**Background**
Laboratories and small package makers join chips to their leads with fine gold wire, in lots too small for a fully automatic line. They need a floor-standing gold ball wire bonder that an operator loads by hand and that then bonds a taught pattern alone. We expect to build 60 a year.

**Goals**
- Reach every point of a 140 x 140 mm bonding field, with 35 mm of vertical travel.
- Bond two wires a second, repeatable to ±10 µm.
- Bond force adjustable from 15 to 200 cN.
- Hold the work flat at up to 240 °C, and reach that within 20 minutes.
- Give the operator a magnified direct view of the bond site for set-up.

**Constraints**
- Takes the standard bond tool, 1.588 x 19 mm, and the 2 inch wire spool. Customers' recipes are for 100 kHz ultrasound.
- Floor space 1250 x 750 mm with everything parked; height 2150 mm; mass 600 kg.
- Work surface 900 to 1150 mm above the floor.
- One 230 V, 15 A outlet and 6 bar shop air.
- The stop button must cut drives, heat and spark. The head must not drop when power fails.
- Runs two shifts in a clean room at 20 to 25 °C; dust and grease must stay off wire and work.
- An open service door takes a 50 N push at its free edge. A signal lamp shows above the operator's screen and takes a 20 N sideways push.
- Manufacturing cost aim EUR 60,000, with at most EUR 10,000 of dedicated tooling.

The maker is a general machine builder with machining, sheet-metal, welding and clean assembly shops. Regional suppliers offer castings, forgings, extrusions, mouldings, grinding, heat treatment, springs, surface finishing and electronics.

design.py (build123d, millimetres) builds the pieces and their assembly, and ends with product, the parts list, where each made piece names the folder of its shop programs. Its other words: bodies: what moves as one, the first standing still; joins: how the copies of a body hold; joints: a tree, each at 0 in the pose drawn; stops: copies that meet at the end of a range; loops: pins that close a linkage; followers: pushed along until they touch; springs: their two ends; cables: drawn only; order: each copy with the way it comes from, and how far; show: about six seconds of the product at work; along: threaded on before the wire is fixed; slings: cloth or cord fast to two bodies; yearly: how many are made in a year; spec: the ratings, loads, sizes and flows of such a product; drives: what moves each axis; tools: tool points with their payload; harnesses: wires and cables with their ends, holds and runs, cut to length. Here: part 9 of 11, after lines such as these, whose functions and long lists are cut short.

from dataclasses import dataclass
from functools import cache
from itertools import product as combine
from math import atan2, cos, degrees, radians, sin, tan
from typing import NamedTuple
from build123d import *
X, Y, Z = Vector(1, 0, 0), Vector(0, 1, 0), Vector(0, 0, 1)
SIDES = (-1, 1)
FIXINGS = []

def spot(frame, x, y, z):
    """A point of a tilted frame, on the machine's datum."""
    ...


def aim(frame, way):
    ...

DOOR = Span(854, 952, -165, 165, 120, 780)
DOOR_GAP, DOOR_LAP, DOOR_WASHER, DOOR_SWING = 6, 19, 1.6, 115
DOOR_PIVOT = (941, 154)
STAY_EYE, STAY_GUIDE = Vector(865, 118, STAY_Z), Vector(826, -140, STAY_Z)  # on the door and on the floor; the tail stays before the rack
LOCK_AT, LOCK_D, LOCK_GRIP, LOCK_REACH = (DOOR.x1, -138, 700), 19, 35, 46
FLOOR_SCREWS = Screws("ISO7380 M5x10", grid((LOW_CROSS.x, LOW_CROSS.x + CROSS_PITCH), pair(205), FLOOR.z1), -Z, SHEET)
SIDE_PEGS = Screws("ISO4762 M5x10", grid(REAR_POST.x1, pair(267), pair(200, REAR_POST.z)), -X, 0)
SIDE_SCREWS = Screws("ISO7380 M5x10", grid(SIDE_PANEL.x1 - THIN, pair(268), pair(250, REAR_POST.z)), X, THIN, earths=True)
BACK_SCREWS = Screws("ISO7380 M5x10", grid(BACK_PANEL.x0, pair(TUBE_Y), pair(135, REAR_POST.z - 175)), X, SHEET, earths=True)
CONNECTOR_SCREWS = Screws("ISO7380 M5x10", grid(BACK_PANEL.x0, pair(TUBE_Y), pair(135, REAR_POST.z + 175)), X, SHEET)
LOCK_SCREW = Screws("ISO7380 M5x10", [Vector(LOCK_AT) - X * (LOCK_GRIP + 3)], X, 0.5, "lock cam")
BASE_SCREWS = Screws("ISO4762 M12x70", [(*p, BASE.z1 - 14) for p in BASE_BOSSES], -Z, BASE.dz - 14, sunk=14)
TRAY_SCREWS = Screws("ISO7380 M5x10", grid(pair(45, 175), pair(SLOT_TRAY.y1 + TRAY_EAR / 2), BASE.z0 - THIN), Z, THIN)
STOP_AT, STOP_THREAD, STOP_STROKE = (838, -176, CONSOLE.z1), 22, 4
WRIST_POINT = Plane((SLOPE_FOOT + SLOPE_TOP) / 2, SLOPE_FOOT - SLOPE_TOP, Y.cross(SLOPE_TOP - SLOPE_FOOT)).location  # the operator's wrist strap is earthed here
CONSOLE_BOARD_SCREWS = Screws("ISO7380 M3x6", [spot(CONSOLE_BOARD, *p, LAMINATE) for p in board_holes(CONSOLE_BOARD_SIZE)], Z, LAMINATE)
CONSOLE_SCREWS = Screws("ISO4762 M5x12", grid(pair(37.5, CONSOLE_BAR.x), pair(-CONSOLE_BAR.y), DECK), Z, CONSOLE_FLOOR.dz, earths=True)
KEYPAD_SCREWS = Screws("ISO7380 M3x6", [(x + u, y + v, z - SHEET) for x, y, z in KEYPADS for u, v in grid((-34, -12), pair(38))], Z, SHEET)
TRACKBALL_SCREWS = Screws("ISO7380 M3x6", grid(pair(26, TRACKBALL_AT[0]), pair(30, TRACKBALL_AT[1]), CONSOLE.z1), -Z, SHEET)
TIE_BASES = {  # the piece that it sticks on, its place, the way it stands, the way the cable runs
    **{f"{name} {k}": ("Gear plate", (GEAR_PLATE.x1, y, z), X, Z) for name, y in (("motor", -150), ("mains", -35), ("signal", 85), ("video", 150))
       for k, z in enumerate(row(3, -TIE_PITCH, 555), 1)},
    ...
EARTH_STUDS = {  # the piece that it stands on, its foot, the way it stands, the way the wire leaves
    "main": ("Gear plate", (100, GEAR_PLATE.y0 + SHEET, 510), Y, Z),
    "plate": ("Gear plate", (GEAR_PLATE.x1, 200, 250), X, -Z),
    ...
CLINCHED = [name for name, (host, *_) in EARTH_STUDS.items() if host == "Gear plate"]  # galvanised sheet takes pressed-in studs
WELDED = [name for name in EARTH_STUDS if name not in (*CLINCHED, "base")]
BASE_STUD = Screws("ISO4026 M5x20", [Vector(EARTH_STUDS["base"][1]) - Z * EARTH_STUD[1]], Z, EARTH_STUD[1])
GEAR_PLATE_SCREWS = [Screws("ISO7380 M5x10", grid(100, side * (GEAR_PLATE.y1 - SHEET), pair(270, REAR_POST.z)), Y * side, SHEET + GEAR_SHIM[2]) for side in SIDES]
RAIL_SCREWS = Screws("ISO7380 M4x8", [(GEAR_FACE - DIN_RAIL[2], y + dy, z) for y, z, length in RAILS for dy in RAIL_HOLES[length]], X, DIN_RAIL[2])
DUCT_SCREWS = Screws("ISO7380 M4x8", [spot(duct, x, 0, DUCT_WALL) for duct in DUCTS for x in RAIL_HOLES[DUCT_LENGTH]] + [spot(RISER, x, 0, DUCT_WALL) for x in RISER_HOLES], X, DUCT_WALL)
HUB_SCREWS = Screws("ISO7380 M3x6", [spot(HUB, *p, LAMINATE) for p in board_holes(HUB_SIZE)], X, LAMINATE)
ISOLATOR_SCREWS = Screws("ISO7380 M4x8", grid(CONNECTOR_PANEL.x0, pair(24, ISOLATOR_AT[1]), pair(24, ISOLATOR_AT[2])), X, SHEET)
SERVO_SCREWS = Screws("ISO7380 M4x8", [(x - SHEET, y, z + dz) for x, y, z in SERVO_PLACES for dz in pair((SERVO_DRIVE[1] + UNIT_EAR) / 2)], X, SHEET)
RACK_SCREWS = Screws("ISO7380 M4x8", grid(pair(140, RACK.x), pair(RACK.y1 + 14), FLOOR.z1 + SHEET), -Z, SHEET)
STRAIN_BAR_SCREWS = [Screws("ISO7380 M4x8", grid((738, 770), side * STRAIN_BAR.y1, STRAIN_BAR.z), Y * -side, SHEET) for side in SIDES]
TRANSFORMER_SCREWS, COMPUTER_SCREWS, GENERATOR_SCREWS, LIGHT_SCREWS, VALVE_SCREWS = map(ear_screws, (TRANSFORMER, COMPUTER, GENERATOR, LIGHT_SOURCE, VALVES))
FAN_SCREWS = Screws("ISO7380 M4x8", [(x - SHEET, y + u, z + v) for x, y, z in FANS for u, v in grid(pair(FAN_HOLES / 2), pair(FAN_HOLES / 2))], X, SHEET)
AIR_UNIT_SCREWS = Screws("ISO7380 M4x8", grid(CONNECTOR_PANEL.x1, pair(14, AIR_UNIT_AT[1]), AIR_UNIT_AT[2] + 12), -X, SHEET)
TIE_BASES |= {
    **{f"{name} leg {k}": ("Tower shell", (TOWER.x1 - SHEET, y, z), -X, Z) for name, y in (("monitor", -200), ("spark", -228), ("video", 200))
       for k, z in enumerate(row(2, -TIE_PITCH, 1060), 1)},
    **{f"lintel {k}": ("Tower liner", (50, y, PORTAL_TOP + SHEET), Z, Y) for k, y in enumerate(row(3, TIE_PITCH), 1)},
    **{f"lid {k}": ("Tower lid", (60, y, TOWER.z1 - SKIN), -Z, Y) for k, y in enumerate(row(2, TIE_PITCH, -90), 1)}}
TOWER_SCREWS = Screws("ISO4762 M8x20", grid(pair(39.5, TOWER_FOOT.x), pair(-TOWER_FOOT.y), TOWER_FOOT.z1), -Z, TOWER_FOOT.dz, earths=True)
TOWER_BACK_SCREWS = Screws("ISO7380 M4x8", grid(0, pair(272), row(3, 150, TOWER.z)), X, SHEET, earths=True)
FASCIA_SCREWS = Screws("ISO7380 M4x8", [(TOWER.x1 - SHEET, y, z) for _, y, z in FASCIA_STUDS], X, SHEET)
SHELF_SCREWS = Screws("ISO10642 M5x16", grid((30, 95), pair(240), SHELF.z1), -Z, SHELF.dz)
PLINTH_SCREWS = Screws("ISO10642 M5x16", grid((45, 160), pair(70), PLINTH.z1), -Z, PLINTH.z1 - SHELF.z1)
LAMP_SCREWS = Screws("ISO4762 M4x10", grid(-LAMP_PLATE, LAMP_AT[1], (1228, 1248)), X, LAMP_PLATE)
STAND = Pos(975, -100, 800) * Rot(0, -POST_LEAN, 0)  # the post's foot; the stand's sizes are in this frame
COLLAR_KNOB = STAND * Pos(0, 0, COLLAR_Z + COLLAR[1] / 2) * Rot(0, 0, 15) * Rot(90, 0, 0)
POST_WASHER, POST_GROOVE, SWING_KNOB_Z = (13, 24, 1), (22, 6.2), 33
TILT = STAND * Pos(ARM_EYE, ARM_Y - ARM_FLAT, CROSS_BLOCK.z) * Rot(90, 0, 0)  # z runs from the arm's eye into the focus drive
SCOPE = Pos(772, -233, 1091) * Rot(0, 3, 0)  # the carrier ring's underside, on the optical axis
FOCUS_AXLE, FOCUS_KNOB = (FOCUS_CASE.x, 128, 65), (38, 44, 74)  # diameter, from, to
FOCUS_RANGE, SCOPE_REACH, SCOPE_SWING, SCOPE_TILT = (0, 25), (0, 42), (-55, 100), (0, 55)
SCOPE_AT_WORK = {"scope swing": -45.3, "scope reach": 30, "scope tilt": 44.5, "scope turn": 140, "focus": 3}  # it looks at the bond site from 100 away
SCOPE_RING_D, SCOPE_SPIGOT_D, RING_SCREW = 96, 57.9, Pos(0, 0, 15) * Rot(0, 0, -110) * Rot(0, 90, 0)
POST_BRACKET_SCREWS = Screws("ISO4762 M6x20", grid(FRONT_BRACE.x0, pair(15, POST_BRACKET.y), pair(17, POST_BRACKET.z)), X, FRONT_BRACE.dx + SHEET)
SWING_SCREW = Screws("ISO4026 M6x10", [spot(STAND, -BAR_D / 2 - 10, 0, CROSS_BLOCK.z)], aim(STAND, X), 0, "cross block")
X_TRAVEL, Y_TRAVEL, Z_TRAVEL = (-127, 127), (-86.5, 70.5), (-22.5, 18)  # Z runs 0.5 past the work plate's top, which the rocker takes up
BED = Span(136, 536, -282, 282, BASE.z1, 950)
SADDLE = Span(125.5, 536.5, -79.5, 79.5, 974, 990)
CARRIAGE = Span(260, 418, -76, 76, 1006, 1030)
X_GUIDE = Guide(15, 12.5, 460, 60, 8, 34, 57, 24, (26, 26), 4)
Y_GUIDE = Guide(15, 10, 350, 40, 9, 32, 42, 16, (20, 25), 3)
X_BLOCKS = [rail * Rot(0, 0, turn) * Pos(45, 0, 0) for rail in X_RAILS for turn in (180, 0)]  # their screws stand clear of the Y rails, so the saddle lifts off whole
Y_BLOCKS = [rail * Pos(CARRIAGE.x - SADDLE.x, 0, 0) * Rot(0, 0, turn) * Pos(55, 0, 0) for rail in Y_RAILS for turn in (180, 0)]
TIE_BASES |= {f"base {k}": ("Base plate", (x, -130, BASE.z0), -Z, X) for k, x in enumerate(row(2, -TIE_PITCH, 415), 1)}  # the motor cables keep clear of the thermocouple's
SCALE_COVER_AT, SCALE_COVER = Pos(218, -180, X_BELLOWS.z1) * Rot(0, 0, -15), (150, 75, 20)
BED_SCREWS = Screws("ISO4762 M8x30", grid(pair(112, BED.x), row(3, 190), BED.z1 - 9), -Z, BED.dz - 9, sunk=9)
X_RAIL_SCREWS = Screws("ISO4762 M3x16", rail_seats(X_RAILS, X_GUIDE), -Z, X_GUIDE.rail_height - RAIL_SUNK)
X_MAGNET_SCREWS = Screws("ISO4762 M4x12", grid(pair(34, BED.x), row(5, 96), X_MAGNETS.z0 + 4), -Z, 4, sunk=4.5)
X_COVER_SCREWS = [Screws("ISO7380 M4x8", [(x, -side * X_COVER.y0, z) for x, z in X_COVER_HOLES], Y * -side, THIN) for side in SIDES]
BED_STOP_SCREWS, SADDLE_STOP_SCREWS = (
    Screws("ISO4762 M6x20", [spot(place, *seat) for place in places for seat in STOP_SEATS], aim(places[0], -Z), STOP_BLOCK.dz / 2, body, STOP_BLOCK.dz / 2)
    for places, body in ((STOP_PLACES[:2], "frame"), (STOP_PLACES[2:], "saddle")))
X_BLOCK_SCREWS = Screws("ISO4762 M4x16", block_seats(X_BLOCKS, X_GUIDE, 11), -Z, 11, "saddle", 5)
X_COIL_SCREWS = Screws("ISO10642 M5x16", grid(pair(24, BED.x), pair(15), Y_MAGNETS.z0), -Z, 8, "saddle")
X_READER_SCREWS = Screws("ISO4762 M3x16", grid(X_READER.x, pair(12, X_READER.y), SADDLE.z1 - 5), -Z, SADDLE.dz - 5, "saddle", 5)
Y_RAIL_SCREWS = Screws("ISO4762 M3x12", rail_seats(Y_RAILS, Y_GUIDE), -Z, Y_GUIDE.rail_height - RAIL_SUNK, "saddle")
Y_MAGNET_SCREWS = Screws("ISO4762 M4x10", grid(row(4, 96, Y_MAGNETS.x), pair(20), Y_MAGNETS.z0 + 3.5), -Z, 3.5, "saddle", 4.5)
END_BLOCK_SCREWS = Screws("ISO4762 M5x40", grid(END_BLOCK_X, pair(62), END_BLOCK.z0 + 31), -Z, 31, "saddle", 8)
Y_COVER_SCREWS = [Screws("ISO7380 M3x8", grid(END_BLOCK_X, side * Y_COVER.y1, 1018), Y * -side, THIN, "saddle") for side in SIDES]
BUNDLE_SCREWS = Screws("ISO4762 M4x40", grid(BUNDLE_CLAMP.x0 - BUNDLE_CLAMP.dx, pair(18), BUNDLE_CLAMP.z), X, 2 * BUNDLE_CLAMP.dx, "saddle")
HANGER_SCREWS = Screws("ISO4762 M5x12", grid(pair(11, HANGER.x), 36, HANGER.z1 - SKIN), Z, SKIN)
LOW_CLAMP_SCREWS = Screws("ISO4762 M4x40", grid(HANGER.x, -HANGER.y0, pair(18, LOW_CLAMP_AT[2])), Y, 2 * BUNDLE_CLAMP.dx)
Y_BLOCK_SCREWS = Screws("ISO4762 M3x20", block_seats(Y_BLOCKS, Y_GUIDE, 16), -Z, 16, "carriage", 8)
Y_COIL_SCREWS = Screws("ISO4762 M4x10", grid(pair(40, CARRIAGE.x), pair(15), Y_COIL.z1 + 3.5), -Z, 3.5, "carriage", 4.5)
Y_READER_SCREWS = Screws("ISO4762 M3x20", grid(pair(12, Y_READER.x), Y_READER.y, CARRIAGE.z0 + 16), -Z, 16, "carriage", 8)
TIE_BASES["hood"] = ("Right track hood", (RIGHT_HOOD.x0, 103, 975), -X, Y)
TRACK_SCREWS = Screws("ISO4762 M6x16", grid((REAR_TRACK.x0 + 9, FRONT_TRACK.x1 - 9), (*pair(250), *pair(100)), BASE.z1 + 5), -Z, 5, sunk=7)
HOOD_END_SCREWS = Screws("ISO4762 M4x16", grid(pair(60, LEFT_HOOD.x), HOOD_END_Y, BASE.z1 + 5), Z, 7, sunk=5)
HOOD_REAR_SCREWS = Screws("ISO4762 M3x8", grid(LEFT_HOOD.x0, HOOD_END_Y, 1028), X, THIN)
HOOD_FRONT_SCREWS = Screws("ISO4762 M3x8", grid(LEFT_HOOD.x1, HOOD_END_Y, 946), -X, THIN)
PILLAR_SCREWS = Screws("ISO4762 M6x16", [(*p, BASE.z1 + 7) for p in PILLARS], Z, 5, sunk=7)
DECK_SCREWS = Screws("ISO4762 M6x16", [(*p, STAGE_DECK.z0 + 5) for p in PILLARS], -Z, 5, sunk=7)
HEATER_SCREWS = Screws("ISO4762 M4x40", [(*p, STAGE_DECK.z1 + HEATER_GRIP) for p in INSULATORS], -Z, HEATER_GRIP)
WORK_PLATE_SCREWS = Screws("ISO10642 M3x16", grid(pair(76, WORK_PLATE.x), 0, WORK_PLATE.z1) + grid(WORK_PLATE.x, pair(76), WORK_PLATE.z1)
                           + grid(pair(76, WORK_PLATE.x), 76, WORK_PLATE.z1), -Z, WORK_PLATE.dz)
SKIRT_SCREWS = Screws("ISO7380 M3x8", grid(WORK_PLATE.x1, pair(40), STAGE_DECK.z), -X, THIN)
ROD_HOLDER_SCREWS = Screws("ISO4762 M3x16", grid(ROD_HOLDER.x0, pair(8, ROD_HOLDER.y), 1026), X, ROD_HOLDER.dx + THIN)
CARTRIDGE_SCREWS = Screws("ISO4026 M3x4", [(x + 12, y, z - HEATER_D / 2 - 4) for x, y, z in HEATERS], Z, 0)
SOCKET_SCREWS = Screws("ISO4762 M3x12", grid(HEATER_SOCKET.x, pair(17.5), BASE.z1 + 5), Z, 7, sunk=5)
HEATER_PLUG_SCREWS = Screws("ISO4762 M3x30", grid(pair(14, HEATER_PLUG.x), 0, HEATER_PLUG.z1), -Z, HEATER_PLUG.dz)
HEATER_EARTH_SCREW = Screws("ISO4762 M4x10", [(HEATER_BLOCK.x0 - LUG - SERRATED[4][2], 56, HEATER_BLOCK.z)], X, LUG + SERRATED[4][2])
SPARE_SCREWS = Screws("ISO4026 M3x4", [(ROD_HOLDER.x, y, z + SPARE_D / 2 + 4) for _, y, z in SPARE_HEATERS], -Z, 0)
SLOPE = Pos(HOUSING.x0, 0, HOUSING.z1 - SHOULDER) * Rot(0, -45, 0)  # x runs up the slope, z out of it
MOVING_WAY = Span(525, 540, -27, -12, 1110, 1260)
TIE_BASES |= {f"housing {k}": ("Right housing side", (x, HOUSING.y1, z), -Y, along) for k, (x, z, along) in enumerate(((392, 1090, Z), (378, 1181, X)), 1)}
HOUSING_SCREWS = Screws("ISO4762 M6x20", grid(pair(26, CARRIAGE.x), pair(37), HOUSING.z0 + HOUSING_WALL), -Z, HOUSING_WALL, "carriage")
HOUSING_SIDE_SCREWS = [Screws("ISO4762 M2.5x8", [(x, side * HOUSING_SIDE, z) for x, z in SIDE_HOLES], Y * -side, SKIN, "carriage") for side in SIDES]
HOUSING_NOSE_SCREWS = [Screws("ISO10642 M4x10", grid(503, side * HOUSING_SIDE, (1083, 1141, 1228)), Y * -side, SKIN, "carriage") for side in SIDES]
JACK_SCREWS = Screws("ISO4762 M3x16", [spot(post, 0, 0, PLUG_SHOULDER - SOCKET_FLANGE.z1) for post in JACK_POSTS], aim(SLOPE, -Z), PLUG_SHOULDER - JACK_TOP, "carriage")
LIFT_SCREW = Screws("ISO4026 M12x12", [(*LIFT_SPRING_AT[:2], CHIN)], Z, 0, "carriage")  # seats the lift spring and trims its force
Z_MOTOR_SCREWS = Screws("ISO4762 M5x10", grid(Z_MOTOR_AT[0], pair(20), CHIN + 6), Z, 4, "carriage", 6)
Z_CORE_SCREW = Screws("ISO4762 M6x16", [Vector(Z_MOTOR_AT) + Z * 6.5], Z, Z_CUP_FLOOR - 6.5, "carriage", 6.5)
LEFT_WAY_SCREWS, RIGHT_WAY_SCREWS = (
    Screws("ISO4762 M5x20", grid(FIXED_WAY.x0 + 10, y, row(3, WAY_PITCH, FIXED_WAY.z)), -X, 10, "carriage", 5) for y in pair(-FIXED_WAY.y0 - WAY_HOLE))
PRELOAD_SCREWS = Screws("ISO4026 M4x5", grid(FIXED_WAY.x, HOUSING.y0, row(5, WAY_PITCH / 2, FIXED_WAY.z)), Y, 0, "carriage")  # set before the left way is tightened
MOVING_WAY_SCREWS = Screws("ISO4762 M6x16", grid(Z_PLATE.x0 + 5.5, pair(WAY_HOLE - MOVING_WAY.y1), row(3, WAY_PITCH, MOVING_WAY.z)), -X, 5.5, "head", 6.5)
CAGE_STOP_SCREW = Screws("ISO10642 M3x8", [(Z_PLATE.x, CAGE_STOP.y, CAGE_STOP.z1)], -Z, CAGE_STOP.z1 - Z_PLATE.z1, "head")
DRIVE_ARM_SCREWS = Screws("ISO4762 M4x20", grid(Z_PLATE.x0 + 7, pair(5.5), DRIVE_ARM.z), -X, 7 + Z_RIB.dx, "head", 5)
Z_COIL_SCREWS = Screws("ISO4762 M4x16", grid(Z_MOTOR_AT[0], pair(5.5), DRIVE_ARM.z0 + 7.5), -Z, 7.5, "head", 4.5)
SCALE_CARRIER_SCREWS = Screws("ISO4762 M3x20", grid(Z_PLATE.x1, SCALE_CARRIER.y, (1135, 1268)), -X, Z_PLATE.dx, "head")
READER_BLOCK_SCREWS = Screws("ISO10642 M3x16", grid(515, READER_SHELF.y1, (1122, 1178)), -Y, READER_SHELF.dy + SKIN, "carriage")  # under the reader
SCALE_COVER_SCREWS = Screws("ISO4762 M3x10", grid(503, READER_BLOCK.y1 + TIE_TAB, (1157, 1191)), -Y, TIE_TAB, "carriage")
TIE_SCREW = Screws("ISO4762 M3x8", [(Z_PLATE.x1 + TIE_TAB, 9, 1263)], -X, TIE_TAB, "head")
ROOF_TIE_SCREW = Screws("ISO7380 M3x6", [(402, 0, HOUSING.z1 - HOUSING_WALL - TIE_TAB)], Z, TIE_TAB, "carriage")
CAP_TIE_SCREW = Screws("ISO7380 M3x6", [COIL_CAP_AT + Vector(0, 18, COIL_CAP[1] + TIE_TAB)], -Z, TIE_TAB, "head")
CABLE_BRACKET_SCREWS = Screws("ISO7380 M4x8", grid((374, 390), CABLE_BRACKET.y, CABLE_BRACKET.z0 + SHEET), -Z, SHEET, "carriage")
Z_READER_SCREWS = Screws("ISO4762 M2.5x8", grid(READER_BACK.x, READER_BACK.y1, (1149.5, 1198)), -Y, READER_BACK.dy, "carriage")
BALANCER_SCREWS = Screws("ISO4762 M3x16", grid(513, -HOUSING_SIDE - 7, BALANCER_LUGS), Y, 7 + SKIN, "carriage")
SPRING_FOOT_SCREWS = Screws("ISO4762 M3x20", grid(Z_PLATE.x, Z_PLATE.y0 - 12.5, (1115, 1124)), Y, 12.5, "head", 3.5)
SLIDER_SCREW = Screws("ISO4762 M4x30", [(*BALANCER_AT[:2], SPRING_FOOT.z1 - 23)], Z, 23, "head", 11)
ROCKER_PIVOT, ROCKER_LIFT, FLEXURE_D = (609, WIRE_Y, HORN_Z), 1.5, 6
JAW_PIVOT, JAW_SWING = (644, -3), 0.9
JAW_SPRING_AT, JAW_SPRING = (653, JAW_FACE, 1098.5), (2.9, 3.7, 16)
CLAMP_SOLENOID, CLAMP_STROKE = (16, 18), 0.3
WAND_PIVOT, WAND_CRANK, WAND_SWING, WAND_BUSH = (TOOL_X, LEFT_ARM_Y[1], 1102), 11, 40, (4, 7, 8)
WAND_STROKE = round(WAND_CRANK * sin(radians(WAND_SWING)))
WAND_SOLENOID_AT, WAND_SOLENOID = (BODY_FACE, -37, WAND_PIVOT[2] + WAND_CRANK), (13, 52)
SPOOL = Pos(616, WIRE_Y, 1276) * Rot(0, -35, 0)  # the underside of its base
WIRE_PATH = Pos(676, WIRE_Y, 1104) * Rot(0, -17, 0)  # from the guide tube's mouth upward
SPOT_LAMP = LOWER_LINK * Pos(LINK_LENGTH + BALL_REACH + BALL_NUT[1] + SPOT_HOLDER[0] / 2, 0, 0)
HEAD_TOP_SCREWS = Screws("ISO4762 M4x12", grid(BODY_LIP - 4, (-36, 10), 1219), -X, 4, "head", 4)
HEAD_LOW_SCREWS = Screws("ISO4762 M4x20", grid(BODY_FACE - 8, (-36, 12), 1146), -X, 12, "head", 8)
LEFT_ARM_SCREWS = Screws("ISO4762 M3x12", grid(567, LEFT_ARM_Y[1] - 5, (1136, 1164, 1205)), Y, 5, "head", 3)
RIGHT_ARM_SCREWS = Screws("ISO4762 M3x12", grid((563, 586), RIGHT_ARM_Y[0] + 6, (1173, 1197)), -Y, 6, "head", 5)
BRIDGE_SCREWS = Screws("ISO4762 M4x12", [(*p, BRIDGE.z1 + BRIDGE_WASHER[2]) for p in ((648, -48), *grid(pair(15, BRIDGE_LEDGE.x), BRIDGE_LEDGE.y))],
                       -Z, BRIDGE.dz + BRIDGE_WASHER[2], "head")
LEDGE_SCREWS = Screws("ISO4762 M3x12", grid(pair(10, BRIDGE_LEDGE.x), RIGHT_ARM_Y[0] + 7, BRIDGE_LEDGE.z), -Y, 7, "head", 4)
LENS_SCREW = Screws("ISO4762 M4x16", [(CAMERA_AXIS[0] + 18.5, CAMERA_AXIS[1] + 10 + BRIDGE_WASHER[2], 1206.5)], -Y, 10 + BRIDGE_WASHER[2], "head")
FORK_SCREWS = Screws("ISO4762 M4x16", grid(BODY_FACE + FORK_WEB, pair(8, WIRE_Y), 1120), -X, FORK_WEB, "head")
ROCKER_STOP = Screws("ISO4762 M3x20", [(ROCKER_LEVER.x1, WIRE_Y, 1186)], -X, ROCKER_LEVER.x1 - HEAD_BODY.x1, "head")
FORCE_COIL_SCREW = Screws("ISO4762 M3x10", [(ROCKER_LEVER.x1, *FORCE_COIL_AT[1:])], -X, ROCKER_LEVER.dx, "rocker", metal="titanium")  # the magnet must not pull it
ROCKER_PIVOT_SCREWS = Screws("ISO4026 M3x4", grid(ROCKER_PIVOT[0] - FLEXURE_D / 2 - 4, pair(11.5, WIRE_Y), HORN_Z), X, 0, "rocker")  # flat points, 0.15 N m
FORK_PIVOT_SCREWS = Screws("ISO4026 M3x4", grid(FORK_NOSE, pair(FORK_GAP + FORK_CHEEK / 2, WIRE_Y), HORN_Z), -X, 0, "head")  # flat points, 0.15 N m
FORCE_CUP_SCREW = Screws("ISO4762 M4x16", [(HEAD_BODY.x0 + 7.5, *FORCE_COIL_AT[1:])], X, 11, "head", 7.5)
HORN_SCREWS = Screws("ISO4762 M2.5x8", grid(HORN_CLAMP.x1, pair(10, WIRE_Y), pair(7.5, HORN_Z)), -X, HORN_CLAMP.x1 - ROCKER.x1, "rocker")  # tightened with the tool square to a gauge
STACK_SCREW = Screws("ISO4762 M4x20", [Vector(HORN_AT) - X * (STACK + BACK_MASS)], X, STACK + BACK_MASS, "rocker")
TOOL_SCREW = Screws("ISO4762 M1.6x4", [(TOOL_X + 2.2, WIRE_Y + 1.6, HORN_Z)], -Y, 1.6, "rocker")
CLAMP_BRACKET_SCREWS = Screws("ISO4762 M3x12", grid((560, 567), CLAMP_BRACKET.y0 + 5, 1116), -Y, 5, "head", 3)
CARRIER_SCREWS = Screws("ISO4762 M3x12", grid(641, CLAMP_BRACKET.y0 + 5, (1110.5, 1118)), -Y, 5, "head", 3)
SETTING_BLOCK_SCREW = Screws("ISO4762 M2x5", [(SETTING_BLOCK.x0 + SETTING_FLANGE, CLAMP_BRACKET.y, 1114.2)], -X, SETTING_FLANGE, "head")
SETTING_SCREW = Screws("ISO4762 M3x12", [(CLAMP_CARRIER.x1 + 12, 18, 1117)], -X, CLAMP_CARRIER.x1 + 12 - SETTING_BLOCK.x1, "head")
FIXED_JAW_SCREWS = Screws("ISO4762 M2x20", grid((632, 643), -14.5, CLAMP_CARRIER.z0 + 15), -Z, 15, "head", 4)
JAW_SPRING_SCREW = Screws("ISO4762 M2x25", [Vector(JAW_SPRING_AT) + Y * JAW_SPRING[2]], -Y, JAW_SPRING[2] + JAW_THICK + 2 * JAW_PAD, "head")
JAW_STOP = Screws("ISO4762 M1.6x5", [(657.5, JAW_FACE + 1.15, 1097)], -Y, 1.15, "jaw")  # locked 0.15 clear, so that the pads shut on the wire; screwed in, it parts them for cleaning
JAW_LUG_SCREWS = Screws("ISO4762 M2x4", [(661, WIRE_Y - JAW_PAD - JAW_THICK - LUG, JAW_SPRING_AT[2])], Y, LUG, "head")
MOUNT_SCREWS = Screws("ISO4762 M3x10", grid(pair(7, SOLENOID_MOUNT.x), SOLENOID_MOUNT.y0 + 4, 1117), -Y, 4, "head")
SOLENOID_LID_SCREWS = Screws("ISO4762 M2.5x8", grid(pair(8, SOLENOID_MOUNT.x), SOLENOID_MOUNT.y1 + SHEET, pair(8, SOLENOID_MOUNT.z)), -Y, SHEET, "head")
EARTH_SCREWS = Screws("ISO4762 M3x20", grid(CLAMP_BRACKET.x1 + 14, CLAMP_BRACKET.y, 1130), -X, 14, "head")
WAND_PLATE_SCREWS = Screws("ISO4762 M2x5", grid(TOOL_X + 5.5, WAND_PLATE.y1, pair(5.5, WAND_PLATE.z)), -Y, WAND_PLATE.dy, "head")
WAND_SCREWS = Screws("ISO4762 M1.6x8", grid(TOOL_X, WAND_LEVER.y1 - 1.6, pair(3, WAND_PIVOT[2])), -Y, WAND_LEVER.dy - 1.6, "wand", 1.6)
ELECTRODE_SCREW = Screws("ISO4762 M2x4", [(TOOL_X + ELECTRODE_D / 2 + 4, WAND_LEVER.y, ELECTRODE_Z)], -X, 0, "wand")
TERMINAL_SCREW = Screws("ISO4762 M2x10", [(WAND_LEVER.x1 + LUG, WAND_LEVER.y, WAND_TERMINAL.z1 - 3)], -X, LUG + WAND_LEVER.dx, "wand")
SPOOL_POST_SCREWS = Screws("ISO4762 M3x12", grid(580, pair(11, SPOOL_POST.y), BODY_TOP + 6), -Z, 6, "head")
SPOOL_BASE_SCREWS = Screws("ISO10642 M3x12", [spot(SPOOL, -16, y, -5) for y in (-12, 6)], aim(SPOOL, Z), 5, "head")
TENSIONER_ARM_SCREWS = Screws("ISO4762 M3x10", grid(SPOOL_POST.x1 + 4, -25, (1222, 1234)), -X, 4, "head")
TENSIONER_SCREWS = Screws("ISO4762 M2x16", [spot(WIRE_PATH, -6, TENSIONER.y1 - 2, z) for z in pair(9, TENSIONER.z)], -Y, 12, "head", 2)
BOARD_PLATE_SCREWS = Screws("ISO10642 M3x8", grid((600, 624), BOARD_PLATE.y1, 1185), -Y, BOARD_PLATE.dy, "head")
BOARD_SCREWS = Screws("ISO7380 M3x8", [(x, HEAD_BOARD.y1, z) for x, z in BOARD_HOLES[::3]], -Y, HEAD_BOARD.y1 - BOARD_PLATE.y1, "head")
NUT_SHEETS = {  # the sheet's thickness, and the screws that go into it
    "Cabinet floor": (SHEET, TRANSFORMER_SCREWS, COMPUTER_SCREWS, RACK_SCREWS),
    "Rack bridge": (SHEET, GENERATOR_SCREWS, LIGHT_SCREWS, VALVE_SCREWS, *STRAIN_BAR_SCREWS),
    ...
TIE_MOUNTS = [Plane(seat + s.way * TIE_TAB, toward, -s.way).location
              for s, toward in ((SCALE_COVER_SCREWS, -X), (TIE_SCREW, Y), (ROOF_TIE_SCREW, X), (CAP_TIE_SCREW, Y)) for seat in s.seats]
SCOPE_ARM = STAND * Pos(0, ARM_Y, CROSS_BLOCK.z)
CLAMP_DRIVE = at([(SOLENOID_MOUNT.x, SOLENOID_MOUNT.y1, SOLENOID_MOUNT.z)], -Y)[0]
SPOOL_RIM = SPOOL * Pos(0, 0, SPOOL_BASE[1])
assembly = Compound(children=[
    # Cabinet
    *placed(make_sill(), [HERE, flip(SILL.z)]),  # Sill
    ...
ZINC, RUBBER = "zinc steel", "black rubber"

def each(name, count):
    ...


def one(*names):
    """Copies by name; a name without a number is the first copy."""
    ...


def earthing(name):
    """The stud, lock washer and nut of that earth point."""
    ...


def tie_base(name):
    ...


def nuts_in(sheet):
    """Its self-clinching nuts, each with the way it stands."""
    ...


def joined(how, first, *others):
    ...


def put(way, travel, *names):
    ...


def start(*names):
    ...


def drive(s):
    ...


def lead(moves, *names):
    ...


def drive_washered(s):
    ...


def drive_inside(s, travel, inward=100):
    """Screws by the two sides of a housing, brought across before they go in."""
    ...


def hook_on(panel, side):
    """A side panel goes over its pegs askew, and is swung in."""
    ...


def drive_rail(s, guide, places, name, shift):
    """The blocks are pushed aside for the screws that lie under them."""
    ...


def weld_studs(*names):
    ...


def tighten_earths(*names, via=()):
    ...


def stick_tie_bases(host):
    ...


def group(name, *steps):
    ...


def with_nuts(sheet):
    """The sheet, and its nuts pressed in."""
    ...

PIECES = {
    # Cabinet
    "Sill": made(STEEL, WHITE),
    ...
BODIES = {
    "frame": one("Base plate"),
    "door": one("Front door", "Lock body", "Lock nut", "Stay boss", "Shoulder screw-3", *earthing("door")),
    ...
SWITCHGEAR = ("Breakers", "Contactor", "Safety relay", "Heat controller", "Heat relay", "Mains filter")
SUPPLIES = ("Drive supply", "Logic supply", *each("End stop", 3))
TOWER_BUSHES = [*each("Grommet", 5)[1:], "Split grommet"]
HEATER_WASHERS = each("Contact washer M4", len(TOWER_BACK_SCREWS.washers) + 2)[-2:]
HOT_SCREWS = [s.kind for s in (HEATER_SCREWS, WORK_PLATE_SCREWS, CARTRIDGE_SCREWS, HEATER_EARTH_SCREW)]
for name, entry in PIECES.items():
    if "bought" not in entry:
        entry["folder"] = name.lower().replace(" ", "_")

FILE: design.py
for s in FIXINGS:
    PIECES[s.name] = {"bought": s.kind, "finish": "stainless steel" if s.kind in HOT_SCREWS else ZINC}
    BODIES[s.body] += s.copies
PIECES[FORCE_COIL_SCREW.name] |= {"material": "titanium grade 2", "finish": "titanium"}

JOINS = [
    *[join for k in (1, 2) for join in (
        *joined("weld", f"Sill-{k}", f"Rear post-{k}", f"Front post-{k}", *each("Low cross tube", 4), f"Foot boss-{k}", f"Foot boss-{k + 2}"),
        *joined("weld", f"Top rail-{k}", f"Rear post-{k}", f"Front post-{k}", *each("Top cross tube", 2), f"Base boss-{k}", f"Base boss-{k + 2}", "Console floor"),
        *joined("weld", f"Side wall-{k}", f"Sill-{k}", f"Top rail-{k}", f"Rear post-{k}", f"Front post-{k}", "Front wall", "Front brace"),
        *joined("weld", f"Lacing bar-{k}", *each("Top cross tube", 2)),
        *joined("snap", f"Duct-{k}", f"Duct cover-{k}"),
        *joined("weld", f"Console end-{k}", "Console hood", f"Console bar-{k}"),
        *joined("weld", f"Tower foot-{k}", "Tower shell", "Tower liner"))],
    *joined("weld", "Front wall", "Front brace", "Console floor", "Low door bracket", "Top door bracket", "Lock keeper"),
    *joined("weld", "Tower shell", "Tower liner", "Tower lid"),
    *joined("weld", "Fascia", *each("Fascia stud", 4)),
    *joined("snap", "DIN rail-1", *SWITCHGEAR),
    *joined("snap", "Short DIN rail-1", "Terminal strip"),
    *joined("snap", "Short DIN rail-2", *SUPPLIES),
    *joined("snap", "Riser duct", "Riser cover"),
    *joined("snap", "Tower back", "Cord grip"),
    *joined("weld", "Front door", "Stay boss"),
    *joined("weld", "Console hood", *each("Console bush", 4)),
    *[[earthing(name)[0], *one(host), "press" if name in CLINCHED else "weld"] for name, (host, *_) in EARTH_STUDS.items() if name in CLINCHED + WELDED],

    *[[tie_base(name), *one(host), "glue"] for name, (host, *_) in TIE_BASES.items()],
    *[join for sheet in NUT_SHEETS for join in joined("press", sheet, *nuts_in(sheet))],
    *joined("snap", "Gear plate", "Grommet-6"),
    *joined("press", "Gear plate", *each("Window trim", 4)),  # a groove in the rubber grips the sheet's edge
    *joined("press", "Gear plate", *each("Board standoff", 4)),
    *joined("press", "Cabinet floor", "Stay spacer"),
    *joined("snap", "Tower lid", "Lid grommet"),
    *joined("press", "Base plate", *each("Dowel", 4)),
    *joined("snap", "Connector panel", "Grommet-1"),
    *joined("snap", "Tower back", *TOWER_BUSHES),
    *joined("rests", "Monitor plinth", "Monitor"),
    *joined("rests", "Shelf", "Spark unit"),
    *joined("press", "Scope post", *each("Swing pin", 2)),
    *joined("press", "Scope arm", "Tilt pin"),
    *joined("press", "Cross block", "Long arm bush", "Short arm bush"),
    *joined("glue", "Cross block", *each("Post bumper", 2)),
    *joined("glue", "X bellows-1", "X cover-1", "Left Y cover"),  # the end frames have self-adhesive strips
    *joined("glue", "X bellows-2", "X cover-2", "Right Y cover"),
    *joined("glue", "Rear bellows", "End block-1", "Carriage"),
    *joined("glue", "Front bellows", "End block-2", "Carriage"),
    *joined("glue", "X bed", "X scale"),
    *joined("glue", "Saddle", "Y scale"),
    *joined("glue", "Scale carrier", "Z scale"),
    *joined("press", "Work plate", *each("Work pin", 4)),
    *joined("glue", "Work plate", "Plate tape"),
    *joined("press", "Carriage", *each("Dowel", 6)[4:]),
    *joined("press", "Z plate", *each("Head dowel", 4)),
    *joined("press", "Head body", "Head dowel-5", "Head dowel-6"),
    *joined("glue", "Z plate", "Cooling nozzle"),
    *joined("press", "Bridge ledge", *each("Ledge pin", 2)),
    *joined("glue", "Housing frame", *each("Stop pad", 2)),
    *joined("glue", "Z magnet", "Z motor core", "Z pole plate"),
    *joined("glue", "Z coil cap", "Z motor coil"),
    *joined("glue", "Force magnet", "Force cup", "Pole plate"),
    *joined("glue", "Coil former", "Force coil"),
    *joined("glue", "Rocker", "Probe target"),
    *joined("clamp", "Horn", "Capillary"),
    *joined("clamp", "Camera bridge", "Lens tube"),
    *joined("press", "Clamp carrier", "Jaw pin"),
    *joined("glue", "Fixed jaw", "Jaw pad-1"),
    *joined("glue", "Moving jaw", "Jaw pad-2", "Jaw insulator"),
    *joined("press", "Left arm", "Wand bush", "Wand spring post"),
    *joined("glue", "Left arm", "Wand sensor"),
    *joined("glue", "Wand yoke", "Wand magnet"),
    *joined("press", "Wand lever", "Wand pin"),
    *joined("press", "Spool ring", "Wire spool"),  # pushed on by hand, and pulled off when it is empty
    *joined("glue", "Spool base", "Feed tube"),
    *joined("glue", "Tensioner", "Guide tube", "Tensioner bush"),
    *joined("glue", "Spool hood", "Hood window"),
]


def joint(name, kind, on, moves, point, axis, span, **more):
    return {"name": name, "type": kind, "on": on, "moves": moves, "at": list(point), "axis": list(axis), "range": list(span), **more}


# Keys, switches, knobs, trackball, fans and the lamp arm's clamped balls move inside bought units, and have no joint here
JOINTS = [
    joint("x axis", "slide", "frame", "saddle", (BED.x, 0, SADDLE.z0), Y, X_TRAVEL),
    joint("y axis", "slide", "saddle", "carriage", (CARRIAGE.x, 0, CARRIAGE.z0), X, Y_TRAVEL),
    joint("z axis", "slide", "carriage", "head", (MOVING_WAY.x, 0, MOVING_WAY.z), Z, Z_TRAVEL, after={"wand stroke": WAND_STROKE}),
    joint("rocker", "hinge", "head", "rocker", ROCKER_PIVOT, -Y, (0, ROCKER_LIFT)),
    joint("clamp push", "slide", "head", "clamp plunger", CLAMP_DRIVE.position, -Y, (0, CLAMP_STROKE)),
    joint("wire clamp", "hinge", "head", "jaw", (*JAW_PIVOT, JAW_SPRING_AT[2]), Z, (0, JAW_SWING)),
    joint("wand stroke", "slide", "head", "wand plunger", WAND_SOLENOID_AT, -X, (0, WAND_STROKE)),
    joint("wand", "hinge", "head", "wand", WAND_PIVOT, -Y, (0, WAND_SWING)),
    joint("door", "hinge", "frame", "door", (*DOOR_PIVOT, DOOR.z0), Z, (0, DOOR_SWING), after={"door lock": 90}, holds_by="hand"),
    {"name": "door stay", "type": "hinge", "on": "door", "moves": "door stay", "at": list(STAY_EYE), "axis": list(Z)},
    joint("door lock", "hinge", "door", "lock cam", LOCK_AT, -X, (0, 90), holds_by=one("Lock cam", "Lock body")),
    joint("stop button", "slide", "frame", "stop button", STOP_AT, -Z, (0, STOP_STROKE), holds_by=one("Stop mushroom", "Stop switch")),
    # With its set screw slack, the cross block can also be raised off the pin, as far as the post's cap
    joint("scope swing", "hinge", "frame", "cross block", spot(STAND, 0, 0, SWING_KNOB_Z), aim(STAND, Z), SCOPE_SWING, holds_by=one("Clamp knob-2", "Scope post"),
          after={name: SCOPE_AT_WORK[name] for name in ("scope reach", "scope tilt")}),  # it comes in beside the head drawn back and tilted
    joint("scope reach", "slide", "cross block", "scope arm", SCOPE_ARM.position, aim(STAND, X), SCOPE_REACH, holds_by=one("Arm key", "Scope arm")),  # under the arm knob
    joint("scope tilt", "hinge", "scope arm", "focus drive", TILT.position, Y, SCOPE_TILT, holds_by=one("Tilt knob", "Scope arm")),
    joint("focus", "slide", "focus drive", "focus carrier", spot(SCOPE, *FOCUS_AXLE), aim(SCOPE, Z), FOCUS_RANGE, holds_by=one("Focus carrier", "Focus drive")),
    {"name": "scope turn", "type": "hinge", "on": "focus carrier", "moves": "microscope", "at": list(spot(SCOPE, *RING_SCREW.position)), "axis": list(aim(SCOPE, Z)),
     "holds_by": one("Carrier screw", "Zoom body")},
    joint("spool hood", "slide", "head", "spool hood", SPOOL_RIM.position, aim(SPOOL, Z), (0, 70), loose=True),  # it sticks on its O-ring
    joint("scale cover", "slide", "frame", "scale cover", SCALE_COVER_AT.position, (Z - Y).normalized(), (0, 200), loose=True),
]

# Every screw on the stages and the head that has no lock nut takes threadlocker, and so do the heater's four, in the cool deck.
# Screws whose thread is in the heater block take anti-seize paste.
ORDER = [
    # The frame is welded, then coated
    start("Sill-1"), put(Y, 60, *each("Low cross tube", 4)), put(Y, 60, "Sill-2"), put(Z, 60, *each("Foot boss", 4)),
    put(Z, 60, *each("Rear post", 2), *each("Front post", 2)), put(Z, 60, *each("Top rail", 2)), put(Z, 80, *each("Top cross tube", 2)), put(Z, 40, *each("Base boss", 4)),
    put(Z, 60, *each("Lacing bar", 2)), *weld_studs("frame", "post"),
    group("front", start("Front wall"), put(-X, 40, "Front brace", "Top door bracket", "Lock keeper")), put(X, 100, "@front"), put(X, 130, "Low door bracket"),
    put(-Y, 40, "Side wall-1"), put(Y, 40, "Side wall-2"), put(Z, 40, "Console floor"),
    *[step for k in range(1, 5) for step in (group(f"foot {k}", start(f"Foot pad-{k}", f"Foot stem-{k}"), put(Z, 60, f"Foot nut-{k}")), put(-Z, 50, f"@foot {k}"))],
    # Console, door and side panels
    group("console", start("Console hood"), put(-Y, 20, "Console end-1"), put(Y, 20, "Console end-2"), put(-Z, 20, *each("Console bar", 2)),
          put(-Z, 70, *each("Console bush", 4)), put(-Z, 70, "Console board"), drive(CONSOLE_BOARD_SCREWS), *stick_tie_bases("Console hood"),
          put(Z, 10, "Stop legend"), put(Z, 60, "Stop switch", "Stop mushroom"), put(-Z, 70, "Switch nut-1"),
          put(Z, 50, "Key switch", "Key barrel"), put(Z, 50, "Off button", "Off cap"), put(Z, 50, "On button", "On cap"), lead([-Z * 40, Y * 30, -Z * 30], *each("Button nut", 3)),
          put(Z, 30, *each("Pilot lamp", 4), *each("Pilot lens", 4)), put(-Z, 70, *each("Panel nut M8", 4)),
          put(aim(WRIST_POINT, Z), 10, "Wrist plate"), put(aim(WRIST_POINT, Z), 15, *each("Wrist stud", 2)), lead([aim(WRIST_POINT, -Z) * 8, Y * 30, -Z * 50], *each("Wrist nut", 2)),
          put(Z, 20, *each("Keypad frame", 2), *each("Keypad keys", 2), *each("Keypad bezel", 2)), drive(KEYPAD_SCREWS), put(-Z, 90, "Trackball case", "Trackball"), drive(TRACKBALL_SCREWS)),
    put(Z, 80, "@console"), *drive_inside(CONSOLE_SCREWS, 90), put(X, 20, "Post bracket"), lead([-X * 30, -Z * 90], *POST_BRACKET_SCREWS.copies),
    lead([-X * 30, -Z * 90], "Park switch"), lead([-X * 30, -Z * 90], "Probe nut-2"), *stick_tie_bases("Front brace"),
    group("door", start("Front door"), put(Z, 20, "Stay boss"), *weld_studs("door"), put(X, 50, "Lock body", "Lock barrel"), put(-X, 50, "Lock nut")),
    put(Z, 10, "Door washer-1"), put(-Z, 10, "Door washer-2"), put(X, 120, "@door"), put(Z, 15, "Shoulder screw-1"), put(-Z, 15, "Shoulder screw-2"), put(-X, 20, "Lock cam"), drive(LOCK_SCREW),
    *tighten_earths("post", "door", via=[-Y * 120]),
    *drive_inside(SIDE_PEGS, 15, -50), *[hook_on(f"Side panel-{k}", side) for k, side in enumerate(SIDES, 1)], *drive_inside(SIDE_SCREWS, 15),
    # Electrics
    group("rack", *with_nuts("Rack bridge")),
    group("floor", *with_nuts("Cabinet floor"), put(Z, 50, "Transformer", "Computer"), drive(TRANSFORMER_SCREWS), drive(COMPUTER_SCREWS), put(Z, 300, "@rack"), drive(RACK_SCREWS),
          put(Z, 50, "Ultrasonic generator", "Light source", "Valve block"), drive(GENERATOR_SCREWS), drive(LIGHT_SCREWS), drive(VALVE_SCREWS),
          put(X, 60, "Strain bar"), *map(drive, STRAIN_BAR_SCREWS), put(Z, 10, "Stay spacer"), put(Z, 10, "Door stay"), put(Z, 15, "Shoulder screw-4")),
    lead([Z * 10, -X * 900], "@floor"), put(Z, 400, *FLOOR_SCREWS.copies), lead([Z * 450, -X * 200], "Shoulder screw-3"), *stick_tie_bases("Front post-1"), *stick_tie_bases("Front post-2"),
    group("gear", *with_nuts("Gear plate"), *[put(-EARTH_STUDS[name][2], 20, earthing(name)[0]) for name in CLINCHED],
          put(X, 15, *each("Board standoff", 4)), put(-X, 10, "Grommet-6", *each("Window trim", 4)),
          put(-X, 30, "DIN rail", *each("Short DIN rail", 2)), drive(RAIL_SCREWS), put(-X, 30, *each("Duct", 2), "Riser duct"), drive(DUCT_SCREWS),
          put(-X, 30, *each("Servo drive", 3)), drive(SERVO_SCREWS), put(-X, 30, "Distribution board"), drive(HUB_SCREWS), *stick_tie_bases("Gear plate"),
          put(-X, 30, *SWITCHGEAR, *SUPPLIES[:2], "Terminal strip"), put(-X, 30, *SUPPLIES[2:]), *tighten_earths("main"), put(-X, 30, *each("Duct cover", 2), "Riser cover")),
    put(-X, 300, "@gear"), put(-X, 120, *each("Gear plate shim", 4)), *map(drive, GEAR_PLATE_SCREWS), *tighten_earths("plate", "frame", via=[Vector(0, -60, 20), Z * 700]),
    # Base plate and X stage
    group("hanger", *with_nuts("Clamp hanger")),
    group("base", start("Base plate"), drive(BASE_STUD), put(Z, 20, *each("Dowel", 4)), *stick_tie_bases("Base plate"), put(-Z, 20, "@hanger"), drive(HANGER_SCREWS),
          put(-Z, 20, "Slot tray"), drive(TRAY_SCREWS),
          put(-Y, 20, "Bundle clamp-3"), put(-Y, 20, "Bundle clamp-4"), drive(LOW_CLAMP_SCREWS)),  # opened again from the side when the bundle is laid
    put(Z, 200, "@base"), drive(BASE_SCREWS), *tighten_earths("plate front", "base"),
    put(Z, 50, "X bed"), drive(BED_SCREWS), put(Z, 40, *each("X rail", 2), *each("X block", 4)), *drive_rail(X_RAIL_SCREWS, X_GUIDE, X_BLOCKS, "X block", Y * 150),
    put(Z, 40, "X magnets"), drive(X_MAGNET_SCREWS), put(Z, 20, "X scale"),
    put(Z, 30, "Stop block-1", "Stop block-2"), drive(BED_STOP_SCREWS), put(Y, 15, "Buffer-1", "Buffer-2"), put(-Y, 15, "Buffer-3", "Buffer-4"),
    group("saddle", start("Saddle"), put(-Z, 20, "X coil", "X reader", "Stop block-3", "Stop block-4"), drive(X_COIL_SCREWS), drive(X_READER_SCREWS), drive(SADDLE_STOP_SCREWS)),
    put(Z, 60, "@saddle"), drive(X_BLOCK_SCREWS),
    # Y stage
    put(Z, 20, "Y magnets"), drive(Y_MAGNET_SCREWS), put(Z, 30, *each("Y rail", 2), *each("Y block", 4)), *drive_rail(Y_RAIL_SCREWS, Y_GUIDE, Y_BLOCKS, "Y block", -X * 63),
    put(Z, 20, "Y scale"), put(Z, 50, *each("End block", 2)), drive(END_BLOCK_SCREWS), put(X, 15, "Buffer-5", "Buffer-6"), put(-X, 15, "Buffer-7", "Buffer-8"),
    group("carriage", start("Carriage"), put(Z, 20, *each("Dowel", 6)[4:]), put(-Z, 30, "Y coil", "Y reader"), drive(Y_COIL_SCREWS), drive(Y_READER_SCREWS)),
    put(Z, 60, "@carriage"), drive(Y_BLOCK_SCREWS),
    put(Z, 40, "Rear bellows", "Front bellows"), put(-X, 20, "Bundle clamp-1"),
    # Work holder
    group("heater", start("Heater block"), put(-X, 170, *each("Cartridge heater", 2), *each("Cartridge head", 2)), drive(CARTRIDGE_SCREWS),
          put(-X, 50, "Thermocouple"), put(-Z, 10, "Heat cutout"), put(-X, 10, "Metal elbow-1")),
    group("work plate", start("Work plate"), put(Z, 15, *each("Work pin", 4))),
    group("work holder", start("Stage deck"), put(-Z, 20, *each("Stage pillar", 4)), drive(DECK_SCREWS), put(-Z, 20, "Rear track plate", "Front track plate"), drive(PILLAR_SCREWS),
          put(Z, 20, *each("Insulator", 4)), put(Z, 40, "@heater"),
          *[put(Z, 30, *each(name, 4)) for name in ("Heater sleeve", "Slide washer", "Disc spring", "Sleeve washer")], put(Z, 55, *HEATER_SCREWS.copies),
          put(Z, 20, "@work plate"), drive(WORK_PLATE_SCREWS), put(X, 180, "Stage skirt"), drive(SKIRT_SCREWS),
          put(Z, 120, *each("Left hood end", 2), *each("Right hood end", 2)), drive(HOOD_END_SCREWS),
          group("left hood", start("Left track hood"), put(-X, 20, "Hood elbow", "Vacuum filter"), put(X, 20, "Hose socket", "Hose tee")), put(Z, 120, "@left hood"),
          group("right hood", start("Right track hood"), put(-X, 20, "Rod holder"), drive(ROD_HOLDER_SCREWS), put(X, 10, *each("Nut M3", 2))), put(Z, 120, "@right hood"),
          drive(HOOD_REAR_SCREWS), drive(HOOD_FRONT_SCREWS), put(-X, 170, *each("Thin cartridge heater", 2)), drive(SPARE_SCREWS), *stick_tie_bases("Right track hood"),
          put(Z, 20, "Heater socket"), drive(SOCKET_SCREWS), put(Z, 20, "Heater plug"), drive(HEATER_PLUG_SCREWS),
          put(-Z, 10, "Hose fitting"), put(Z, 20, *each("Throttle body", 2), *each("Throttle head", 2), "Blanking plug")),
    put(Z, 150, "@work holder"), drive(TRACK_SCREWS), *[put(-X, 10, copy) for copy in HEATER_WASHERS], drive(HEATER_EARTH_SCREW), put(Z, 10, "Plate tape"),
    # Head housing and Z axis
    group("z slide", start("Z plate"), put(X, 20, *each("Head dowel", 4)), put(-X, 20, "Drive arm", "Scale carrier"), drive(DRIVE_ARM_SCREWS), drive(SCALE_CARRIER_SCREWS),
          put(-X, 10, "Z scale"), put(-Y, 10, "Head throttle"), put(-Z, 15, "Cooling nozzle"), put(X, 10, "Tie mount-3"), drive(TIE_SCREW)),
    group("z core", start("Z motor core"), put(Z, 30, "Z magnet"), put(Z, 30, "Z pole plate")),
    group("z coil", start("Z motor coil"), put(Z, 10, "Z coil cap"), put(Z, 10, "Tie mount-5"), drive(CAP_TIE_SCREW)),
    group("z motor", start("Z motor case"), put(Z, 70, "@z core"), drive(Z_CORE_SCREW), put(Z, 40, "@z coil")),
    group("housing", start("Housing frame"), put(X, 30, *each("Stop pad", 2)), put(-Y, 100, "@z motor"), drive(Z_MOTOR_SCREWS),
          put(X, 20, *each("Fixed way", 2), *each("Moving way", 2)), drive(RIGHT_WAY_SCREWS), put(X, 110, "@z slide"), drive(MOVING_WAY_SCREWS),
          drive(PRELOAD_SCREWS), put(X, 45, *LEFT_WAY_SCREWS.copies),
          drive(Z_COIL_SCREWS), put(-Z, 130, "Lift spring guide"), put(-Z, 130, "Lift spring"), drive(LIFT_SCREW),
          put(Z, 20, "Cage stop"), drive(CAGE_STOP_SCREW),
          put(Z, 20, "Service socket"), lead([-Z * 8, -Y * 30], "Panel nut M8-5"), put(aim(SLOPE, Z), 20, *each("Head socket", 2), "Cable gland-2"), put(aim(SLOPE, Z), 15, *each("Jack post", 4)),
          put(aim(SLOPE, Z), 20, *each("Head plug", 2)), put(aim(SLOPE, Z), 40, *JACK_SCREWS.copies),
          put(-Y, 70, "Cable bracket"), drive(CABLE_BRACKET_SCREWS), put(-Y, 70, "Tie mount-4"), drive(ROOF_TIE_SCREW)),
    put(Z, 60, "@housing"), *drive_inside(HOUSING_SCREWS, 22, -40),
    lead([Z * 5, Y * 30], "Right housing side"), drive(HOUSING_SIDE_SCREWS[1]), drive(HOUSING_NOSE_SCREWS[1]), *stick_tie_bases("Right housing side"),
    put(Y, 30, "Reader block"), drive(READER_BLOCK_SCREWS), put(Y, 10, *each("Tie mount", 2)), drive(SCALE_COVER_SCREWS),
    put(Y, 30, "Z reader", "Reader plug"), drive(Z_READER_SCREWS),
    # The bond head is built on a clean bench
    group("force magnet", start("Force cup"), put(X, 25, "Force magnet"), put(X, 15, "Pole plate")),
    group("force coil", start("Coil former"), {**start("Force coil"), "in_place": "wound"}),
    group("rocker", start("Horn"), put(-X, 10, "Stack sleeve"), *[put(-X, 15, f"{name}-{k}") for k in range(1, 5) for name in ("Piezo ring", "Stack electrode")],
          put(-X, 10, "Back mass"), drive(STACK_SCREW),
          put(-X, 50, "Rocker"), put(X, 80, "Horn clamp"), drive(HORN_SCREWS), put(-X, 5, "Probe target"),
          put(-X, 10, "@force coil"), drive(FORCE_COIL_SCREW), put(-Z, 10, "Capillary"), drive(TOOL_SCREW)),
    group("moving jaw", start("Moving jaw"), put(-Y, 5, "Jaw pad-2"), put(Y, 5, "Jaw insulator"), drive(JAW_STOP)),
    group("wire clamp", start("Fixed jaw"), put(Y, 5, "Jaw pad-1"), drive(JAW_LUG_SCREWS), put(Z, 10, "Clamp carrier"), drive(FIXED_JAW_SCREWS), put(-Z, 20, "@moving jaw"), put(-Z, 25, "Jaw pin"),
          put(Y, 20, "Jaw spring"), drive(JAW_SPRING_SCREW), put(-Y, 10, "Nut M2"), put(Y, 20, "Clamp bracket"), drive(CARRIER_SCREWS), put(X, 10, "Earth post"), drive(EARTH_SCREWS),
          put(X, 20, "Setting block"), drive(SETTING_BLOCK_SCREW), drive(SETTING_SCREW),
          put(Y, 20, "Solenoid mount"), drive(MOUNT_SCREWS), put(Y, 70, "Clamp solenoid", "Clamp plunger"), put(Y, 20, "Solenoid lid"), drive(SOLENOID_LID_SCREWS)),
    group("left arm", start("Left arm"), put(Y, 15, "Wand bush"), put(Y, 5, "Wand thrust plate"), drive(WAND_PLATE_SCREWS), put(Y, 15, "Wand hub"), put(Z, 10, "Wand clip"),
          put(Y, 15, "Wand spring post"), put(Z, 10, "Wand sensor")),
    group("right arm", start("Bridge ledge"), put(Y, 20, *each("Ledge pin", 2)), put(Y, 20, "Right arm"), drive(LEDGE_SCREWS)),
    group("wand", start("Wand lever"), put(-Y, 15, "Wand pin"), put(X, 10, "Wand terminal"), drive(TERMINAL_SCREW), put(-X, 5, "Nut M2-2"),
          put(Y, 15, "Wand electrode"), drive(ELECTRODE_SCREW)),
    group("spool base", start("Spool base"), put(aim(SPOOL, Z), 25, "Spool ring", "Hood ring"), put(aim(SPOOL, Z), 50, "Feed tube"), put(aim(SPOOL, X), 10, "Wire terminal")),
    group("tensioner", start("Tensioner"), put(aim(WIRE_PATH, -Z), 20, "Guide tube"), put(aim(WIRE_PATH, Z), 10, "Tensioner bush"), put(-Y, 10, "Tensioner arm"), drive(TENSIONER_SCREWS)),
    group("wand rod", start("Wand rod"), put(-X, 10, "Rod nut-1"), put(X, 10, "Rod nut-2"), put(X, 10, "Wand yoke"), put(-Y, 5, "Wand magnet")),

    group("bond head", start("Head body"), put(X, 20, "Head dowel-5", "Head dowel-6"),
          put(X, 20, "Wand solenoid", "Wand plunger"), put(X, 20, "@wand rod"), put(-Y, 30, "@left arm"), drive(LEFT_ARM_SCREWS),
          put(-Y, 20, "Long elbow"), put(Y, 20, "@wand"), drive(WAND_SCREWS), put(Y, 10, "Wand spring"),
          lead([X * 8, Y * 50], "Pivot fork"), drive(FORK_SCREWS), put(X, 30, "@force magnet"), drive(FORCE_CUP_SCREW),
          put(X, 30, "Touchdown probe"), put(X, 10, "Probe nut"),
          put(X, 40, "@rocker"), put(-Y, 14, "Flexure sleeve-1", "Flexure core-1"), put(Y, 20, "Flexure sleeve-2", "Flexure core-2"),
          drive(FORK_PIVOT_SCREWS), drive(ROCKER_PIVOT_SCREWS),
          put(Y, 40, "Stop washer"), put(Y, 40, "Nut M3-3"), drive(ROCKER_STOP),
          put(Y, 70, "@wire clamp"), drive(CLAMP_BRACKET_SCREWS), put(Y, 30, "@right arm"), drive(RIGHT_ARM_SCREWS),
          put(Z, 30, "Spool post"), drive(SPOOL_POST_SCREWS), put(aim(SPOOL, Z), 30, "@spool base"), drive(SPOOL_BASE_SCREWS),
          put(X, 60, "@tensioner"), drive(TENSIONER_ARM_SCREWS), put(-Y, 10, "Tension throttle"), put(X, 60, "Camera bridge"), put(Z, 5, *each("Bridge washer", 3)), drive(BRIDGE_SCREWS),
          put(Y, 20, "Board plate"), drive(BOARD_PLATE_SCREWS), put(Y, 10, *each("Board spacer", 4)), put(Y, 20, "Head board"), drive(BOARD_SCREWS), put(Y, 15, *each("Hex standoff", 2))),
    put(X, 60, "@bond head"), drive(HEAD_TOP_SCREWS), drive(HEAD_LOW_SCREWS),
    put(Z, 90, "Lens tube"), put(Y, 5, "Bridge washer-4"), drive(LENS_SCREW), put(Z, 20, "Camera", *each("Camera screw", 2)),
    put(Y, 20, *each("Ball stud", 2), "Double ball", *each("Lamp link", 2)), put(aim(SPOT_LAMP, X), 10, "Ball nut"), put(aim(SPOT_LAMP, X), 10, "Spot holder"),
    put(Z, 50, "Light ferrule"), put(aim(SPOT_LAMP, X), 10, "Thumb screw"),
    # The bundle is laid, then its clamp and the housing are closed
    put(-X, 20, "Bundle clamp-2"), drive(BUNDLE_SCREWS),
    lead([Z * 5, -Y * 30], "Left housing side"), drive(HOUSING_SIDE_SCREWS[0]), drive(HOUSING_NOSE_SCREWS[0]),
    put(-Y, 30, "Balancer stator", "Balancer slider"), drive(BALANCER_SCREWS), put(-Y, 30, "Spring foot"), drive(SPRING_FOOT_SCREWS), drive(SLIDER_SCREW),
    put(aim(SPOOL, Z), 70, "Wire spool"), group("spool hood", start("Spool hood"), put(aim(SPOOL, X), 10, "Hood window")), put(aim(SPOOL, Z), 70, "@spool hood"),
    # The guides are greased, and the table is covered from both sides
    put(-Y, 130, "Left Y cover"), put(Y, 130, "Right Y cover"), *map(drive, Y_COVER_SCREWS),
    put(-Y, 220, "X bellows-1"), put(Y, 220, "X bellows-2"), put(-Y, 60, "X cover-1"), put(Y, 60, "X cover-2"), *map(drive, X_COVER_SCREWS),
    # Tower and what stands on it
    group("fascia", start("Fascia"), put(-X, 20, *each("Fascia stud", 4)), put(X, 20, "Cable gland-1"), put(-X, 20, "Gland nut")),
    group("tower lid", *with_nuts("Tower lid")), group("tower back", *with_nuts("Tower back")),
    group("tower", *with_nuts("Tower shell"), put(-X, 130, "Tower liner"), put(-Z, 20, *each("Tower foot", 2)), put(Z, 40, "@tower lid"), put(-X, 125, "Lid grommet"),
          put(X, 20, "@fascia"), drive(FASCIA_SCREWS), *stick_tie_bases("Tower shell"), *stick_tie_bases("Tower liner"), *stick_tie_bases("Tower lid")),
    put(Z, 400, "@tower"), *drive_washered(TOWER_SCREWS), put(-X, 20, "@tower back"), *drive_washered(TOWER_BACK_SCREWS), put(-X, 15, "Cord grip", *TOWER_BUSHES),
    put(Z, 20, "Shelf"), drive(SHELF_SCREWS), put(Z, 20, "Monitor plinth"), drive(PLINTH_SCREWS), put(-X, 20, "Lamp bracket"), drive(LAMP_SCREWS),
    group("signal lamp", start("Lamp pole"), put(-Z, 30, "Pole nut-1"), put(Z, 20, "Lamp base", "Green tier", "Amber tier", "Red tier", "Lamp cap")),
    put(Z, 30, "@signal lamp"), put(-Z, 20, "Pole nut-2"),
    put(Z, 30, "Spark unit", "Spark panel", "Spark inlet", *each("Spark knob", 2), *each("Spark socket", 3), "Spark outlet"), put(-X, 15, "Spark lead plug"),
    put(Z, 30, "Monitor", "Monitor screen"),
    # Microscope
    group("post", start("Scope post"), put(aim(STAND, Z), 230, "Post collar"), put(aim(COLLAR_KNOB, Z), 20, "Clamp knob-1"), put(aim(STAND, X), 35, *each("Swing pin", 2))),
    put(aim(STAND, Z), 70, "Post washer"), put(aim(STAND, Z), 70, "@post"), put(Y, 20, "Clamp knob-2"),
    group("scope arm", start("Scope arm"), put(aim(STAND, Z), 10, "Arm key")),
    group("cross block", start("Cross block"), put(aim(STAND, -X), 50, "Long arm bush"), put(aim(STAND, -X), 10, "Post bumper-2"), put(aim(STAND, Z), 10, "Post bumper-1"),
          put(aim(STAND, X), 260, "@scope arm"), put(aim(STAND, X), 90, "Short arm bush"), put(aim(STAND, X), 20, "Bar cap-2"), put(aim(STAND, Z), 20, "Arm knob"), put(-Y, 25, "Tilt pin")),
    put(aim(STAND, Z), 120, "@cross block"), drive(SWING_SCREW), put(aim(STAND, Z), 20, "Bar cap-1"),
    put(-Y, 60, "Focus drive", *BODIES["focus carrier"], *BODIES["microscope"]), put(Y, 32, "Tilt knob"),
